Hand-over note: vacuum cup for a lifter rental firm

The customer hires out vacuum tube lifters to warehouses and parcel depots. They need a round bellows suction cup, nominal size 110, that goes on and off the lifter by hand. Hirers drag cups over pallets and rarely report damage. We expect 1,500 a year.

What it must do:
- Lift 19 kg on level, airtight goods at 60 kPa of vacuum, with a factor of 2 against pull-off (EN 13155).
- Lift 12 kg on lying rolls and canisters down to 200 mm diameter.
- Give at least 20 mm in height and tilt 10 degrees each way.
- Fit goods with a clear top only 130 mm wide, and take at most 75 mm of height below the lifter's face.
- Weigh under 500 g.
- Work indoors at 15 to 40 °C on rough cartons, film packs and sacks. Film must not choke it, and scraps must not reach the hose.

The lifter's face is fixed:
- A plain 40 H8 bore, 10 mm deep with a 1.5 mm chamfer at its mouth, centres the cup and takes the air.
- Two opposite keyhole slots on a 75 mm circle take 8 mm shanks with 14 mm heads, up to 4 mm high. The heads' undersides sit 5 mm off the face.
- A spring pin needs a 5.5 mm hole on an 80 mm circle, a quarter turn from the locked shanks.
- The cup is pushed in and twisted 20 degrees.

Money: works cost about 60 euros, and tooling no more than 20,000 euros in all. When a cup wears out, the depot wants to be running again with hand tools, for half the price of a new unit or less.

We have turning, milling, sheet metal, welding, rubber and plastics moulding and surface treatment in house or close by. Foundries, forges, and seal and fastener dealers supply the rest.

# The design

**What has to hold**

The rated pull is 19 × 9.81 × 2 = 373 N. At 60 kPa that needs 373 / 0.06 = 6,220 mm², a sealed circle of 89 mm. I can't stop at 89 mm, because a loaded lip is drawn inward before it lets go. The 130 mm goods set the other limit. I take a lip of 113.7 mm. Pressed flat it grows to about 116 mm, which leaves the operator 7 mm of aiming error on each side.

The other loads are the twist at every cup change, the knocks of rental use, and the outside air, which presses on the evacuated bellows while the load draws it out.

**One fold, and a rim stiffened against caving in**

Two folds would give more travel and tilt. One fold takes about 23 mm between neck and waist, and my cup stands 63 mm below the lifter's face. A second fold would make it 86 mm, against 75 mm allowed, so I use one.

The fold is 98 mm across. The upper cone starts at 3 mm of wall by the neck and thickens to over 4 mm; the lower cone is 2.5 mm. They bend on either side of the fold's rim, which an inside radius of 4 mm fills to 8 mm of rubber. That stiff ring is there to resist the vacuum when the load stretches the bellows; whether it does at 60 kPa and 373 N has to be worked out before release. The waist has a 55.7 mm bore and can rise into the throat under the neck. The walls meet after 25 mm.

There is no drive; the vacuum folds the cup. I estimate 100 N to fold it. On an effective circle of about 70 mm, or 3,850 mm², that is 26 kPa of the 60 available. The whole 60 kPa gives 231 N there, less than 100 N plus the 186 N weight of 19 kg. So a full load is raised only part of the stroke, and the tube lifter does the rest.

**Two compounds at the lip**

A single compound loses either way. Firm enough for the fold, it won't follow rough board or a 200 mm canister. Soft enough to seal, it won't hold the fold open or keep its rim from sliding in. So the bellows is polyurethane of 60 Shore A and the lip is polyurethane of 30 Shore A. Polyurethane stands dragging over pallets better than silicone, and indoor temperatures don't call for silicone.

The firm compound runs on under the lip as a skirt to 106 mm, with 1.2 mm of soft cover on top and a rim wholly of soft rubber beyond it. The bond on the skirt's cone is π × (53 + 36.25) × 19.15 = 5,370 mm², so 373 N puts only 0.07 MPa on it on average; the peel at its edge is higher and has to be tested.

The skirt brings a problem. If it seals against the goods at the waist bore, 60 kPa acts on 2,440 mm² and holds 146 N. Twenty-four channels, 1.5 mm wide and 0.8 mm deep, therefore lead the vacuum under the skirt to a ring of 109 mm just inside the sealing rim.

**A wear part that leaves the flange behind**

Moulding the rubber straight onto the flange saves parts, but every worn lip would then scrap a machined flange. The half-price repair rules that out. I cast the neck round a small turned aluminium insert and clamp that to the flange with a hollow G3/4 connector, put in from the lip side.

The insert has a 59 mm disc with twelve 3 mm holes, blasted and primed, so the rubber is both bonded and keyed. The flange's pilot drops 1 mm into the insert and stops metal on metal, which squeezes a 2 mm nitrile washer to 1.6 mm. At 15 N m the connector clamps with about 15 / (0.2 × 0.0264) = 2.8 kN. With friction of 0.15 on two faces at radii of 17 and 15 mm, the joint resists about 13 N m, well above a hand twist of a few newton metres.

The connector is brass, which threads and broaches cleanly and doesn't seize in aluminium. The lower part of its bore is a hexagon for a 17 mm key, so the airway is also the tool socket. Low-strength threadlocker holds it and still lets the depot undo it.

**The lifter's face**

The flange is aluminium 6061-T6. Its 61 cm³ weigh 166 g; in steel they would weigh 480 g and take the whole cup to about 670 g, past the limit. A die casting would save chips, but a die takes too much of the 20,000 euros at 1,500 a year. I turn the flange from a billet in two chuckings, drill and tap it, and anodise it clear.

The 39.96 mm spigot carries an O-ring in a groove with a 36 mm floor. The 2 mm left in the lifter's bore squeezes the 2.5 mm cord by a fifth. A face seal would depend on the heads pulling tight. The spigot stands 9.5 mm high and the heads 8.5 mm, so the spigot finds the bore first.

For the hooks I could machine studs on the flange, but one bent stud would scrap it. Two steel shoulder screws can be replaced singly. Each carries 187 N, or 11 MPa at its 4.6 mm relief. Tightening to 2.5 N m adds 2.1 kN, or 125 MPa, and at most 131 MPa of twist: together about 265 MPa, under the 375 MPa yield of cold-drawn bar. The disc is 6 mm thick at its rim and swells to 7.5 mm under the screws, which gives 6 mm of M6 thread beyond the relief. There are two pin holes, so the cup locks either way round.

**Film, sacks and scraps**

Drawn-in film would lie over the port. Twelve rubber ribs under the roof reach 2.5 mm lower than the connector's collar, and six slots cross the collar's face, so air still gets in from the side. A bought mesh disc in the collar stops scraps, and a circlip holds it against the blow-off pulse. At full stroke flat goods stay 11 mm below the collar and 8.5 mm below the ribs. The cup has no cables or hoses; air runs through the connector into the lifter.

**Moulds, assembly and service**

Injection moulding would give a short cycle, but a two-material steel tool with a core that must come out through the waist won't fit the tooling limit. I cast both polyurethanes in aluminium moulds. The inside of the fold is 82 mm wide and the waist 55.7 mm, so the bellows core is made in sections. The lip is cast over the fresh skirt, and both are post-cured together.

The washer goes into the insert next, then the flange, then the connector while a pin spanner holds the flange. The shoulder screws follow, then filter and circlip once the key is out, and the O-ring last. For a new cup, the depot takes out circlip, filter and connector and keeps the flange.

**Check against the brief**

- 19 kg with a factor of 2: missed for now, as the present lip can't be counted on in every batch. I estimate let-go at 385 N with friction of 0.6, against 373 N. That margin is thin, and softer batches will eat into it, so pull-off on a flat plate decides release. Lip and skirt must grow wider until the softest batch still holds 373 N at 40 °C; how much has to be worked out, and it takes from the 7 mm of aiming error.
- 12 kg on 200 mm rolls: missed with the present lip. From crown to rim such a roll falls away by 100 − √(100² − 55.9²) = 17 mm, and the lip is only about 7 mm deep at the skirt's root. The root touches while the rim still hangs about 10 mm clear at the sides. The deeper lip has to be tested at the 235 N this load needs.
- Give and tilt: designed for 25 mm and 12 degrees; to be tested on the first castings.
- Width and height: met with the present lip, at 116 mm pressed flat and 63 mm relaxed. The wider, deeper lip still has to be shown to fit the 130 mm goods and the 75 mm of height.
- Mass: met by estimate, at 360 g against 500 g.
- 15 to 40 °C, and rough cartons, film and sacks: to be tested.
- Dragging and unreported damage: not shown. Lip wear has to be tested on pallets, and a wear limit worked out for the depot to check at each return.
- Scraps: met for pieces over 1.2 mm, the opening as drawn, and the real weave is finer; fine dust passes.
- Lifter's face: met, with the spigot above, 8 mm shanks and 14 mm heads, 3.5 mm high and 5 mm off the face, on a 75 mm circle, and 5.5 mm pin holes on 80 mm, a quarter turn away.
- Change with hand tools: circlip pliers, a 17 mm key, a pin spanner and fresh threadlocker are enough; the torque that undoes the locked thread is to be tested.
- Works cost, tooling and repair price: not costed. Before release they have to be worked out for 1,500 a year, against 60 euros, 20,000 euros and half the price of a new unit. The cast polyurethane, the turned flange and the separate wear part serve them.

I see three weak spots. On a domed top the skirt's root touches before the rim, air leaks through the channels, and the full rating doesn't hold. The lip must be made deeper, so that the rim seals first there and on 200 mm rolls; how deep has to be worked out, within the 12 mm of height left, and as a deeper lip spreads wider when pressed flat, it too takes from the aiming error. On an upright face the cup is for light goods only. Heavier goods could slip off, so the lifter's head needs a stop against swinging upright, which gives up side gripping. Its place and strength have to be worked out on your lifter's head, of which I know only the face, and the loss of side gripping needs your word. The factor of 2 also has to cover the lift's acceleration, for which I need your lifter's peak value.

The model below still has the present lip, and the stop on your lifter isn't drawn. Both hold up release: please don't hire the cup out until the wider, deeper lip has passed its pull tests and the stop is fitted.

design.py (build123d, millimetres) builds the pieces and their assembly, and ends with product, the parts list, where each made piece names the folder of its shop programs. Its other words: bodies: what moves as one, the first standing still; joins: how the copies of a body hold; joints: a tree, each at 0 in the pose drawn; holds_by: the pair that keeps a setting, or hand, or load; flexible: thin and springy; order: each copy with the way it comes from, and how far; show: about six seconds of the product at work; stands: false if it is held, hung or bolted down; mounted: what a wall, door or bench holds; flexes: a piece that bends as the hinge; part_of: the larger machine; in_place: wound, tied or threaded where it sits; carries: the load of its use; yearly: how many are made in a year; spec: the ratings, loads, sizes and flows of such a product; turn: leaves its place by turning; tools: tool points with their payload.

FILE: design.py
"""Bellows suction cup, size 110, on a quick-change flange."""

from math import asin, cos, degrees, radians, tan

from build123d import *


# Heights above the lip plane, relaxed
TOOL_FACE_Z = 63.0
INSERT_FACE_Z = 46.5
NECK_TOP_Z = 45.5
FOLD_Z = 27.5
BOND_Z = 13.0
CONNECTOR_TOP_Z = 66.0

# Pipe thread G3/4, ISO 228
PIPE_D = 26.441
PIPE_MINOR_D = 24.117
PIPE_PITCH = 1.814
PIPE_PLAY = 0.07  # each thread is cut this far off the basic size, in the middle of its 0.142 band
PIPE_BORE_D = 24.4  # the middle of the female core's band

# Flange
DISC_D = 95.0
DISC_T = 6.0
DISC_EDGE = 0.3
DISC_UNDER_EDGE = 1.5
PAD_D = 83.0
PAD_H = 1.5  # the underside swells to give the screws one diameter of thread
PAD_DROP = DISC_T + PAD_H
SPIGOT_D = 39.96  # 40 f7, for the tool's 40 H8 bore
SPIGOT_H = 9.5
SPIGOT_LEAD = 1.2
SPIGOT_ROOT_R = 1.2
MOUTH_D = 33.5
GROOVE_D = 36.0  # squeezes the O-ring by a fifth in the tool's bore
GROOVE_W = 3.3
GROOVE_Z = 4.4
GROOVE_EDGE = 0.2  # spares the O-ring as it rolls in
BOSS_D = 50.0
BOSS_DROP = 13.0
BOSS_EDGE = 1.0
SOCKET_D = 36.0  # H8 pilot bore of the insert
SOCKET_DEPTH = 1.0
PILOT_PLAY = 0.08
PILOT_D = SOCKET_D - PILOT_PLAY
FOOT_DROP = TOOL_FACE_Z - INSERT_FACE_Z + SOCKET_DEPTH
SCREW_CIRCLE_D = 75.0
PIN_CIRCLE_D = 80.0
PIN_HOLE_D = 5.5
LEAD_IN = 0.3
TOOL_R = 0.4

# Shoulder screw
HEAD_D = 14.0
HEAD_H = 3.5
HEAD_EDGE = 0.5
SHOULDER_D = 8.0
SHOULDER_H = 5.0
SCREW_D = 6.0  # M6, tightened to 2.5 N m
SCREW_PITCH = 1.0
SCREW_PLAY = 0.08  # the flanks are cut this far under the basic size, in the middle of 6g
SCREW_L = PAD_DROP  # flush with the underside
SCREW_RELIEF_D = 4.6
SCREW_RELIEF_W = 1.5
SCREW_TIP = 0.7
SLOT_W = 1.2
SLOT_DEPTH = 1.5
SLOT_ANGLES = (20, -5)

# Seals
CORD_D = 2.5
WASHER_BORE = 27.0
WASHER_D = 32.0
WASHER_T = 2.0
WASHER_SQUEEZE = 0.2

# Neck insert
CAP_D = 48.0
CAP_EDGE = INSERT_FACE_Z - NECK_TOP_Z
ANCHOR_D = 59.0
ANCHOR_T = 3.0
ANCHOR_DROP = 3.0
ANCHOR_HOLE_D = 3.0
ANCHOR_CIRCLE_D = 53.0
ANCHOR_HOLES = 12
HUB_D = 36.0
INSERT_H = 9.0
INSERT_BORE_D = 26.6  # the connector passes freely, so a worn cup lifts off once it is out
BORE_LEAD = 0.5  # clears the radius under the collar
RECESS_D = 32.0  # sinks the connector's collar into the hub
RECESS_DEPTH = 4.0
SEAT_D = 34.0  # room for the washer to bulge
SEAT_DEPTH = SOCKET_DEPTH + WASHER_T * (1 - WASHER_SQUEEZE)

# Connector
COLLAR_Z = INSERT_FACE_Z - INSERT_H + RECESS_DEPTH
CONNECTOR_L = CONNECTOR_TOP_Z - COLLAR_Z
COLLAR_D = 31.0
COLLAR_H = 5.5
AIR_SLOTS = 6  # they keep the port open when a sack or film is drawn against the collar
AIR_SLOT_W = 4.0
AIR_SLOT_DEPTH = 2.0
PIPE_RUN_OUT = 2.8  # plain shank next to the collar, inside insert and washer
PIPE_TIP = 1.4
AIRWAY_D = 20.0
KEY_AF = 17.1  # for a 17 mm hexagon key, ISO 2936, which also passes down the airway
KEY_PILOT_D = 17.5
KEY_TOP = 8.0  # long enough for the 45 N m that undoes the locked thread
KEY_LEAD = (AIRWAY_D - KEY_PILOT_D) / 2

# Circlip DIN 472 22 x 1
CLIP_T = 1.0
CLIP_LUG = 4.2
CLIP_B = 2.5
CLIP_HOLE = 2.0
CLIP_GAP = 5.1
CLIP_GROOVE_D = 23.0
CLIP_GROOVE_W = 1.1
CLIP_EDGE = 1.5
CLIP_Z = COLLAR_Z - COLLAR_H + CLIP_EDGE

# Mesh filter
FILTER_D = 22.0
FILTER_T = 1.5
FILTER_SEAT_D = 22.1  # it drops out for cleaning once the circlip is off
FILTER_END_PLAY = 0.2
FILTER_SEAT_DEPTH = CLIP_EDGE + CLIP_GROOVE_W + FILTER_END_PLAY + FILTER_T
FILTER_Z = COLLAR_Z - COLLAR_H + FILTER_SEAT_DEPTH - FILTER_T
MESH_D = 18.0
MESH_T = 0.4
MESH_PITCH = 1.6  # drawn coarser than the weave
MESH_WIRE = 0.4

# Bellows and lip
NECK_D = 63.5
NECK_EDGE_R = 2.5
NECK_ROOT_R = 6.0
NECK_T = 7.0
THROAT_ANGLE = 55  # the inside follows the neck's root, which leaves the waist room to rise
FOLD_D = 98.0
FOLD_R = 3.0
SEAM_R = 0.15  # the mould's parting line round the fold
UPPER_ANGLE = 28
LOWER_ANGLE = 30
UPPER_WALL = 3.0  # at the neck's root
UPPER_INNER_ANGLE = 38  # the upper cone thickens toward the fold
LOWER_WALL = 2.5
FOLD_INNER_R = 4.0  # fills the fold to a stiff rim, which the vacuum can't cave in when the load draws the bellows out
ROOF_R = 3.0
WAIST_R = 3.0
WAIST_INNER_R = 6.0
LIP_D = 113.7
LIP_EDGE_H = 2.0
LIP_ANGLE = 29
LIP_UNDER_ANGLE = 17  # the lip thickens toward its root
LIP_LAND = 1.0
LIP_EDGE_R = 0.5
BOND_D = 72.5
SKIRT_D = 106.0  # the firm compound runs on under the soft one and keeps the lip from being drawn inward
COVER_T = 1.2  # of the soft compound over the skirt

# Channels under the skirt lead the vacuum out to a ring just inside the sealing rim
CHANNELS = 24
CHANNEL_W = 1.5
CHANNEL_DEPTH = 0.8
CHANNEL_RAMP_ANGLE = 50  # they run out high in the waist, where the load never touches
RING_D = 109.0
RING_DEPTH = 1.0
RING_DRAFT = 0.4

# Ribs under the roof stand lower than the collar, so that soft goods land on rubber and air passes between them
RIBS = 12
RIB_CIRCLE_D = 45.0
RIB_L = 7.0
RIB_W = 3.0
RIB_H = 5.0
RIB_DRAFT = 3
RIB_EDGE_R = 0.8

# Two-part cast polyurethane, Shore A, each within 5
BELLOWS_SHORE = 60
LIP_SHORE = 30

# Work: on a level, airtight face at 60 kPa of vacuum the lip slides in and lets go at about 385 N with friction 0.6,
# and 405 N with friction 1; the rating asks for 373 N. The rating is for a straight pull, and its safety factor has to
# cover the lift's acceleration; on an upright face the cup carries light goods only.
# The walls lie on each other after the stroke, with a flat load 11 mm and a crown of radius 80 still 3 mm off the collar.
STROKE = 25.0
TILT = 12
PAYLOAD_KG = 19
SAFETY = 2
VACUUM_BAR = 0.6


def cone(r, z, angle, offset=0.0):
    """A straight flank through (r, z), lifted by offset square to itself: its height on the axis, and its slope."""
    slope = tan(radians(angle))
    return z + offset / cos(radians(angle)) - r * slope, slope


def height(flank, r):
    return flank[0] + flank[1] * r


def meet(a, b):
    """The corner (r, z) of two flanks."""
    r = (b[0] - a[0]) / (a[1] - b[1])
    return r, height(a, r)


FOLD_CENTRE = (FOLD_D / 2 - FOLD_R, FOLD_Z)
UPPER_OUT = cone(*FOLD_CENTRE, -UPPER_ANGLE, FOLD_R)
LOWER_OUT = cone(*FOLD_CENTRE, LOWER_ANGLE, -FOLD_R)
LOWER_IN = cone(*FOLD_CENTRE, LOWER_ANGLE, LOWER_WALL - FOLD_R)
LIP_OUT = cone(LIP_D / 2, LIP_EDGE_H, -LIP_ANGLE)
LIP_HEEL = (LIP_D / 2 - LIP_LAND, 0)
LIP_IN = cone(*LIP_HEEL, -LIP_UNDER_ANGLE)
SKIRT_TOP = cone(LIP_D / 2, LIP_EDGE_H, -LIP_ANGLE, -COVER_T)
ROOT_CENTRE_R = NECK_D / 2 + NECK_ROOT_R
ROOT_CENTRE = (ROOT_CENTRE_R, height(cone(*FOLD_CENTRE, -UPPER_ANGLE, FOLD_R + NECK_ROOT_R), ROOT_CENTRE_R))
UPPER_IN = cone(*ROOT_CENTRE, -UPPER_INNER_ANGLE, -NECK_ROOT_R - UPPER_WALL)
THROAT = cone(*ROOT_CENTRE, -THROAT_ANGLE, -NECK_ROOT_R - UPPER_WALL)
WAIST_CENTRE = meet(cone(*LIP_HEEL, -LIP_UNDER_ANGLE, WAIST_INNER_R), cone(*FOLD_CENTRE, LOWER_ANGLE, LOWER_WALL - FOLD_R - WAIST_INNER_R))
CHANNEL_FLOOR = cone(*LIP_HEEL, -LIP_UNDER_ANGLE, CHANNEL_DEPTH)
CHANNEL_RAMP = cone(*WAIST_CENTRE, -CHANNEL_RAMP_ANGLE, CHANNEL_DEPTH - WAIST_INNER_R)
RING_FLOOR = cone(*LIP_HEEL, -LIP_UNDER_ANGLE, RING_DEPTH)
ROOF_Z = NECK_TOP_Z - NECK_T


def outline(*corners):
    """A closed section through corners (r, z) or (r, z, radius)."""
    with BuildSketch() as section:
        Polygon(*[c[:2] for c in corners], align=None)
        for r, z, radius in (c for c in corners if len(c) == 3):
            fillet(section.vertices().sort_by_distance((r, z, 0))[0], radius)
    return section.sketch


def on(flank, r):
    """The point (r, z) of a flank."""
    return r, height(flank, r)


def cup_section():
    """The wall of bellows and lip together, from the neck down outside and back up inside."""
    return outline(
        (HUB_D / 2, NECK_TOP_Z),
        (NECK_D / 2, NECK_TOP_Z, NECK_EDGE_R),
        (*on(UPPER_OUT, NECK_D / 2), NECK_ROOT_R),
        (*meet(UPPER_OUT, LOWER_OUT), FOLD_R),
        (*meet(LOWER_OUT, LIP_OUT), WAIST_R),
        (LIP_D / 2, LIP_EDGE_H, LIP_EDGE_R),
        (LIP_D / 2, 0, LIP_EDGE_R),
        LIP_HEEL,
        on(LIP_IN, RING_D / 2),
        on(RING_FLOOR, RING_D / 2 - RING_DRAFT),
        on(RING_FLOOR, SKIRT_D / 2),
        on(LIP_IN, SKIRT_D / 2),
        (*meet(LIP_IN, LOWER_IN), WAIST_INNER_R),
        (*meet(LOWER_IN, UPPER_IN), FOLD_INNER_R),
        (*meet(UPPER_IN, THROAT), NECK_ROOT_R + UPPER_WALL),
        (*meet(THROAT, (ROOF_Z, 0)), ROOF_R),
        (HUB_D / 2, ROOF_Z),
    )


def soft_zone(top_z):
    """All that lies over and beyond the firm skirt, up to top_z."""
    return outline(
        (SKIRT_D / 2, -1), (LIP_D, -1), (LIP_D, top_z), (BOND_D / 2, top_z), on(SKIRT_TOP, BOND_D / 2), on(SKIRT_TOP, SKIRT_D / 2),
    )


def bellows_section():
    with BuildSketch() as section:
        add(cup_section())
        add(soft_zone(BOND_Z + COVER_T), mode=Mode.SUBTRACT)  # the waist ends in a land above the lip
        with Locations((FOLD_D / 2, FOLD_Z)):
            Circle(SEAM_R)
    return section.sketch


def lip_section():
    with BuildSketch() as section:
        add(cup_section())
        add(soft_zone(BOND_Z), mode=Mode.INTERSECT)
    return section.sketch


def channel_section():
    """One channel, from the waist down to the skirt's rim."""
    waist_r = WAIST_CENTRE[0] - WAIST_INNER_R
    return outline(
        (waist_r, 0), (RING_D / 2, 0), on(CHANNEL_FLOOR, RING_D / 2),
        (*meet(CHANNEL_FLOOR, CHANNEL_RAMP), WAIST_INNER_R - CHANNEL_DEPTH), on(CHANNEL_RAMP, waist_r),
    )


def rim(part, d, z):
    """The round edge of that diameter at that height."""
    return [e for e in part.edges().filter_by(GeomType.CIRCLE)
            if abs(2 * e.radius - d) < 0.01 and (e.arc_center - Vector(0, 0, z)).length < 0.01]


def make_flange():
    """Bayonet plate with sealing spigot above and cup boss below. Origin: the middle of the tool face."""
    under = (Align.CENTER, Align.CENTER, Align.MAX)
    above = (Align.CENTER, Align.CENTER, Align.MIN)
    with BuildPart() as flange:
        Cylinder(DISC_D / 2, DISC_T, align=under)
        Cylinder(SPIGOT_D / 2, SPIGOT_H, align=above)
        Cylinder(BOSS_D / 2, BOSS_DROP, align=under)
        Cylinder(PILOT_D / 2, FOOT_DROP, align=under)
        chamfer(rim(flange, DISC_D, 0), DISC_EDGE)
        chamfer(rim(flange, DISC_D, -DISC_T), DISC_UNDER_EDGE)
        with Locations((0, 0, -DISC_T)):
            Cone(PAD_D / 2, DISC_D / 2 - DISC_UNDER_EDGE, PAD_H, align=under)
        chamfer(rim(flange, SPIGOT_D, SPIGOT_H), SPIGOT_LEAD)
        chamfer(rim(flange, BOSS_D, -BOSS_DROP), BOSS_EDGE)
        chamfer(rim(flange, PILOT_D, -FOOT_DROP), LEAD_IN)
        fillet(rim(flange, SPIGOT_D, 0) + rim(flange, BOSS_D, -PAD_DROP) + rim(flange, PILOT_D, -BOSS_DROP), SPIGOT_ROOT_R)
        with BuildSketch(Plane.XZ):
            with Locations((GROOVE_D / 2, GROOVE_Z)):
                Rectangle(SPIGOT_D - GROOVE_D, GROOVE_W, align=(Align.MIN, Align.CENTER))
        revolve(axis=Axis.Z, mode=Mode.SUBTRACT)
        chamfer(rim(flange, SPIGOT_D, GROOVE_Z - GROOVE_W / 2) + rim(flange, SPIGOT_D, GROOVE_Z + GROOVE_W / 2), GROOVE_EDGE)
        with Locations((0, 0, SPIGOT_H)):
            CounterSinkHole(PIPE_D / 2, MOUTH_D / 2, counter_sink_angle=90)
        with PolarLocations(SCREW_CIRCLE_D / 2, 2):
            Hole(SCREW_D / 2)
        with PolarLocations(PIN_CIRCLE_D / 2, 2, start_angle=90):
            CounterSinkHole(PIN_HOLE_D / 2, PIN_HOLE_D / 2 + LEAD_IN, counter_sink_angle=90)
    return flange.part


def make_shoulder_screw():
    """Hooks into a keyhole of the tool and carries the load. Origin: the middle of the shoulder's seat."""
    top = SHOULDER_H + HEAD_H
    with BuildPart() as screw:
        with BuildSketch(Plane.XZ):
            Polygon(
                (0, -SCREW_L), (SCREW_D / 2, -SCREW_L), (SCREW_D / 2, -SCREW_RELIEF_W),
                (SCREW_RELIEF_D / 2, -SCREW_RELIEF_W), (SCREW_RELIEF_D / 2, 0), (SHOULDER_D / 2, 0),
                (SHOULDER_D / 2, SHOULDER_H), (HEAD_D / 2, SHOULDER_H), (HEAD_D / 2, top), (0, top),
                align=None,
            )
        revolve(axis=Axis.Z)
        chamfer(rim(screw, HEAD_D, top), HEAD_EDGE)
        chamfer(rim(screw, HEAD_D, SHOULDER_H), LEAD_IN)
        chamfer(rim(screw, SCREW_D, -SCREW_L), SCREW_TIP)
        fillet(rim(screw, SHOULDER_D, SHOULDER_H), TOOL_R)
        with BuildSketch(Plane.XY.offset(top)):
            Rectangle(2 * HEAD_D, SLOT_W)
        extrude(amount=-SLOT_DEPTH, mode=Mode.SUBTRACT)
    return screw.part


def make_neck_insert():
    """Anchors the neck by a knurled, drilled and primed disc, and centres the flange. Origin: the middle of its bare top face."""
    anchor_under = -ANCHOR_DROP - ANCHOR_T
    recess_z = RECESS_DEPTH - INSERT_H
    with BuildPart() as insert:
        with BuildSketch(Plane.XZ):
            Polygon(
                (RECESS_D / 2, -INSERT_H), (HUB_D / 2, -INSERT_H), (HUB_D / 2, anchor_under),
                (ANCHOR_D / 2, anchor_under), (ANCHOR_D / 2, -ANCHOR_DROP), (CAP_D / 2, -ANCHOR_DROP),
                (CAP_D / 2, 0), (SOCKET_D / 2, 0), (SOCKET_D / 2, -SOCKET_DEPTH), (SEAT_D / 2, -SOCKET_DEPTH),
                (SEAT_D / 2, -SEAT_DEPTH), (INSERT_BORE_D / 2, -SEAT_DEPTH), (INSERT_BORE_D / 2, recess_z), (RECESS_D / 2, recess_z),
                align=None,
            )
        revolve(axis=Axis.Z)
        chamfer(rim(insert, CAP_D, 0), CAP_EDGE)
        chamfer(rim(insert, SOCKET_D, 0) + rim(insert, HUB_D, -INSERT_H) + rim(insert, RECESS_D, -INSERT_H), LEAD_IN)
        chamfer(rim(insert, INSERT_BORE_D, recess_z), BORE_LEAD)
        chamfer(rim(insert, ANCHOR_D, -ANCHOR_DROP) + rim(insert, ANCHOR_D, anchor_under), LEAD_IN)
        fillet(rim(insert, CAP_D, -ANCHOR_DROP) + rim(insert, HUB_D, anchor_under), TOOL_R)
        with PolarLocations(ANCHOR_CIRCLE_D / 2, ANCHOR_HOLES):
            Hole(ANCHOR_HOLE_D / 2)
    return insert.part


def make_connector():
    """Hollow G3/4 screw that clamps the insert to the flange. Origin: the middle of the collar's seat."""
    seat_r = FILTER_SEAT_D / 2
    floor = FILTER_SEAT_DEPTH - COLLAR_H
    with BuildPart() as connector:
        with BuildSketch(Plane.XZ):
            Polygon(
                (seat_r, -COLLAR_H), (COLLAR_D / 2, -COLLAR_H), (COLLAR_D / 2, 0), (PIPE_D / 2, 0), (PIPE_D / 2, CONNECTOR_L),
                (AIRWAY_D / 2, CONNECTOR_L), (AIRWAY_D / 2, KEY_TOP + KEY_LEAD), (KEY_PILOT_D / 2, KEY_TOP),
                (KEY_PILOT_D / 2, floor), (seat_r, floor),
                align=None,
            )
        revolve(axis=Axis.Z)
        chamfer(rim(connector, PIPE_D, CONNECTOR_L), PIPE_TIP)
        chamfer(rim(connector, COLLAR_D, -COLLAR_H) + rim(connector, FILTER_SEAT_D, -COLLAR_H)
                + rim(connector, AIRWAY_D, CONNECTOR_L) + rim(connector, KEY_PILOT_D, floor), LEAD_IN)
        fillet(rim(connector, PIPE_D, 0), TOOL_R)
        with BuildSketch(Plane.XY.offset(CLIP_EDGE - COLLAR_H)):
            Circle(CLIP_GROOVE_D / 2)
        extrude(amount=CLIP_GROOVE_W, mode=Mode.SUBTRACT)
        with BuildSketch(Plane.XY.offset(floor)):
            RegularPolygon(KEY_AF / 2, 6, major_radius=False)
        extrude(amount=KEY_TOP + KEY_LEAD - floor, mode=Mode.SUBTRACT)
        with BuildSketch(Plane.XY.offset(-COLLAR_H)):
            with PolarLocations(COLLAR_D / 2, AIR_SLOTS):
                Rectangle(COLLAR_D / 2, AIR_SLOT_W)
        extrude(amount=AIR_SLOT_DEPTH, mode=Mode.SUBTRACT)
    return connector.part


def make_bellows():
    """The firm compound, cast round the insert: neck, fold, waist and the skirt under the lip. Origin: the middle of the neck's top."""
    section = Plane.XZ.shift_origin((0, 0, -NECK_TOP_Z))
    with BuildPart() as bellows:
        with BuildSketch(section):
            add(bellows_section())
        revolve(axis=Axis.Z)
        with BuildSketch(section):
            add(channel_section())
        channel = extrude(amount=CHANNEL_W / 2, both=True, mode=Mode.PRIVATE)
        with PolarLocations(0, CHANNELS, start_angle=180 / CHANNELS):
            add(channel, mode=Mode.SUBTRACT)
        with BuildSketch(Plane.XY.offset(-NECK_T)):
            with PolarLocations(RIB_CIRCLE_D / 2, RIBS):
                SlotOverall(RIB_L, RIB_W)
        extrude(amount=-RIB_H, taper=RIB_DRAFT)
        fillet(bellows.edges().filter_by_position(Axis.Z, -NECK_T - RIB_H - 0.01, -NECK_T - RIB_H + 0.01), RIB_EDGE_R)
        with Locations((0, 0, CAP_EDGE)):
            add(make_neck_insert(), mode=Mode.SUBTRACT)
    return bellows.part


def make_lip():
    """The soft compound, cast over the skirt and out to the sealing rim. Origin: the middle of its top edge."""
    with BuildPart() as lip:
        with BuildSketch(Plane.XZ):
            with Locations((0, -BOND_Z)):
                add(lip_section())
        revolve(axis=Axis.Z)
    return lip.part


def make_o_ring():
    """Stretched onto the floor of its groove."""
    with BuildPart() as ring:
        Torus((GROOVE_D + CORD_D) / 2, CORD_D / 2)
    return ring.part


def make_sealing_washer():
    """At its free thickness; the flange's pilot squeezes it."""
    with BuildPart() as washer:
        with BuildSketch():
            Circle(WASHER_D / 2)
            Circle(WASHER_BORE / 2, mode=Mode.SUBTRACT)
        extrude(amount=WASHER_T)
    return washer.part


def make_mesh_filter():
    """Wire cloth in a crimped rim, loose behind the circlip; the air draws it onto its seat."""
    opening = MESH_PITCH - MESH_WIRE
    count = int(MESH_D / MESH_PITCH) + 1
    with BuildPart() as mesh:
        with BuildSketch(Plane.XY.offset((FILTER_T - MESH_T) / 2)):
            Circle(MESH_D / 2)
            with GridLocations(MESH_PITCH, MESH_PITCH, count, count):
                Rectangle(opening, opening, mode=Mode.SUBTRACT)
        extrude(amount=MESH_T)
        with BuildSketch(Plane.XZ):
            with Locations(((FILTER_D + MESH_D) / 4 - MESH_WIRE / 2, FILTER_T / 2)):
                RectangleRounded((FILTER_D - MESH_D) / 2 + MESH_WIRE, FILTER_T, LEAD_IN)
        revolve(axis=Axis.Z)
    return mesh.part


def make_circlip():
    """Sprung into its groove; it holds the filter against the blow-off pulse."""
    outer = CLIP_GROOVE_D / 2
    reach, across = outer - CLIP_LUG + CLIP_HOLE, CLIP_GAP / 2 + CLIP_HOLE
    turn = asin(across / reach)
    with BuildPart() as ring:
        with BuildSketch() as flat:
            Circle(outer + CLIP_B)
            with Locations((0, -0.2 * CLIP_B)):
                Circle(outer - 0.8 * CLIP_B, mode=Mode.SUBTRACT)
            with Locations(Location((0, 0, 0), (0, 0, degrees(turn)))):
                with Locations((-CLIP_GAP / 4, -outer)):
                    Rectangle(2 * CLIP_HOLE + CLIP_GAP / 2, 2 * CLIP_LUG)
            mirror(about=Plane.YZ)
            Circle(outer, mode=Mode.INTERSECT)
            Rectangle(CLIP_GAP, 2 * outer, align=(Align.CENTER, Align.MAX), mode=Mode.SUBTRACT)
            fillet(flat.vertices(), 0.2 * CLIP_B)
            with Locations(*[(side * across, -reach * cos(turn)) for side in (-1, 1)]):
                Circle(CLIP_HOLE / 2, mode=Mode.SUBTRACT)
        extrude(amount=CLIP_T)
    return ring.part


if __name__ == "__main__":
    screw = make_shoulder_screw()
    assembly = Compound(children=[
        Location((0, 0, TOOL_FACE_Z)) * make_flange(),  # Flange-1
        Location((-SCREW_CIRCLE_D / 2, 0, TOOL_FACE_Z), SLOT_ANGLES[0]) * screw,  # Shoulder screw-1
        Location((SCREW_CIRCLE_D / 2, 0, TOOL_FACE_Z), SLOT_ANGLES[1]) * screw,  # Shoulder screw-2
        Location((0, 0, TOOL_FACE_Z + GROOVE_Z)) * make_o_ring(),  # O-ring-1
        Location((0, 0, INSERT_FACE_Z)) * make_neck_insert(),  # Neck insert-1
        Location((0, 0, NECK_TOP_Z)) * make_bellows(),  # Bellows-1
        Location((0, 0, BOND_Z)) * make_lip(),  # Lip-1
        Location((0, 0, COLLAR_Z)) * make_connector(),  # Connector-1
        Location((0, 0, INSERT_FACE_Z - SEAT_DEPTH)) * make_sealing_washer(),  # Sealing washer-1
        Location((0, 0, FILTER_Z)) * make_mesh_filter(),  # Mesh filter-1
        Location((0, 0, CLIP_Z)) * make_circlip(),  # Circlip-1
    ])


def thread(male, d, pitch, z0, z1, x=0.0):
    return {"male": male, "d": d, "pitch": pitch, "from": [x, 0, z0], "to": [x, 0, z1]}


UP, DOWN = [0, 0, 1], [0, 0, -1]
PAYLOAD_N = PAYLOAD_KG * 9.81

product = {
    "name": "Bellows suction cup 110 on a quick-change flange",
    "yearly": 1500,
    "part_of": "vacuum tube lifter",
    "pieces": {
        "Flange": {
            "folder": "flange", "material": "aluminium 6061-T6", "finish": "anodised aluminium",
            "threads": [thread(False, PIPE_D, PIPE_PITCH, -FOOT_DROP, SPIGOT_H - (MOUTH_D - PIPE_D) / 2),
                        *[thread(False, SCREW_D, SCREW_PITCH, 0, -PAD_DROP, side * SCREW_CIRCLE_D / 2) for side in (-1, 1)]]},
        "Shoulder screw": {
            "folder": "shoulder_screw", "material": "free-cutting steel 11SMnPb30", "finish": "blackened steel",
            "threads": [thread(True, SCREW_D, SCREW_PITCH, -SCREW_RELIEF_W, -SCREW_L)]},
        "Neck insert": {"folder": "neck_insert", "material": "aluminium 6061-T6", "finish": "aluminium"},
        "Connector": {
            "folder": "connector", "material": "brass C360", "finish": "brass",
            "threads": [thread(True, PIPE_D, PIPE_PITCH, PIPE_RUN_OUT, CONNECTOR_L)]},
        "Bellows": {"folder": "bellows", "material": "rubber", "shore_a": BELLOWS_SHORE, "finish": "#046232 translucent plastic"},
        "Lip": {"folder": "lip", "material": "rubber", "shore_a": LIP_SHORE, "finish": "#f0d200 plastic"},
        "O-ring": {"bought": "ORING 35x2.5", "material": "rubber NBR", "finish": "black rubber"},
        "Sealing washer": {"bought": "flat sealing washer 27 x 32 x 2, nitrile, for G3/4",
                           "material": "rubber NBR", "finish": "black rubber", "grams": 0.6},
        "Mesh filter": {"bought": "rimmed wire mesh filter disc 22 x 1.5, stainless",
                        "material": "stainless steel 304", "finish": "stainless steel", "grams": 2},
        "Circlip": {"bought": "bore circlip DIN 472 22 x 1, groove 23 x 1.1",
                    "material": "spring steel", "finish": "blackened spring steel", "grams": 1, "flexible": True},
    },
    "bodies": {"head": ["Flange-1"], "lip": ["Lip-1"]},
    "joins": [
        ["Bellows-1", "Neck insert-1", "overmould"],
        ["Lip-1", "Bellows-1", "overmould"],
        ["Connector-1", "Flange-1", "glue"],
        ["Shoulder screw-1", "Flange-1", "glue"],
        ["Shoulder screw-2", "Flange-1", "glue"],
    ],
    # The cup is passive, with no drive, cable or board: vacuum folds the bellows, the load tilts it, and it springs back.
    # The stroke ends where the walls lie on each other
    # The whole cup is pushed 9.5 mm into the lifter's socket and twisted 20 degrees onto its lock pin; no joint here
    "joints": [{
        "name": "bellows", "type": "turn-slide", "on": "head", "moves": "lip", "at": [0, 0, FOLD_Z], "axis": UP, "about": [0, 1, 0],
        "range": {"slide": [0, STROKE], "turn": [-TILT, TILT]}, "flexes": "Bellows-1", "holds_by": "load",
    }],
    "stands": False,
    "mounted": ["Flange-1", "Shoulder screw-1", "Shoulder screw-2"],
    "tools": [{"on": "Lip-1", "at": [0, 0, 0], "payload_kg": PAYLOAD_KG}],
    "carries": [{"on": ["Lip-1"], "newtons": round(PAYLOAD_N)}],
    # A pin spanner holds the flange while a key tightens the connector to 15 N m; the filter goes in once the key is out
    "order": [
        {"put": ["Neck insert-1"]},
        {"put": ["Bellows-1"], "in_place": "poured"},
        {"put": ["Lip-1"], "in_place": "poured"},
        {"put": ["Sealing washer-1"], "from": UP, "travel": 30},
        {"put": ["Flange-1"], "from": UP, "travel": 30},
        {"put": ["Connector-1"], "from": DOWN, "travel": 70},
        {"put": ["Shoulder screw-1", "Shoulder screw-2"], "from": UP, "travel": 20},
        {"put": ["Mesh filter-1"], "from": DOWN, "travel": 50},
        {"put": ["Circlip-1"], "from": DOWN, "travel": 50},
        {"put": ["O-ring-1"], "from": UP, "travel": 10},
    ],
    "show": [
        {"move": {"bellows.turn": -TILT}, "seconds": 0.8},
        {"move": {"bellows.turn": TILT}, "seconds": 1.2},
        {"move": {"bellows.turn": 0, "bellows.slide": STROKE}, "seconds": 1.5},
        {"move": {"bellows.slide": STROKE}, "seconds": 1},
        {"move": {"bellows.slide": 0}, "seconds": 1.5},
    ],
    "spec": {
        "size": [LIP_D, LIP_D, TOOL_FACE_Z + SPIGOT_H],
        "grams": 360,
        "loads": [{"on": "Neck insert-1", "newtons": round(SAFETY * PAYLOAD_N), "way": DOWN}],
        "flows": [{"of": "air", "bar": -VACUUM_BAR, "in": [0, 0, BOND_Z], "out": [0, 0, CONNECTOR_TOP_Z + 2]}],
    },
}
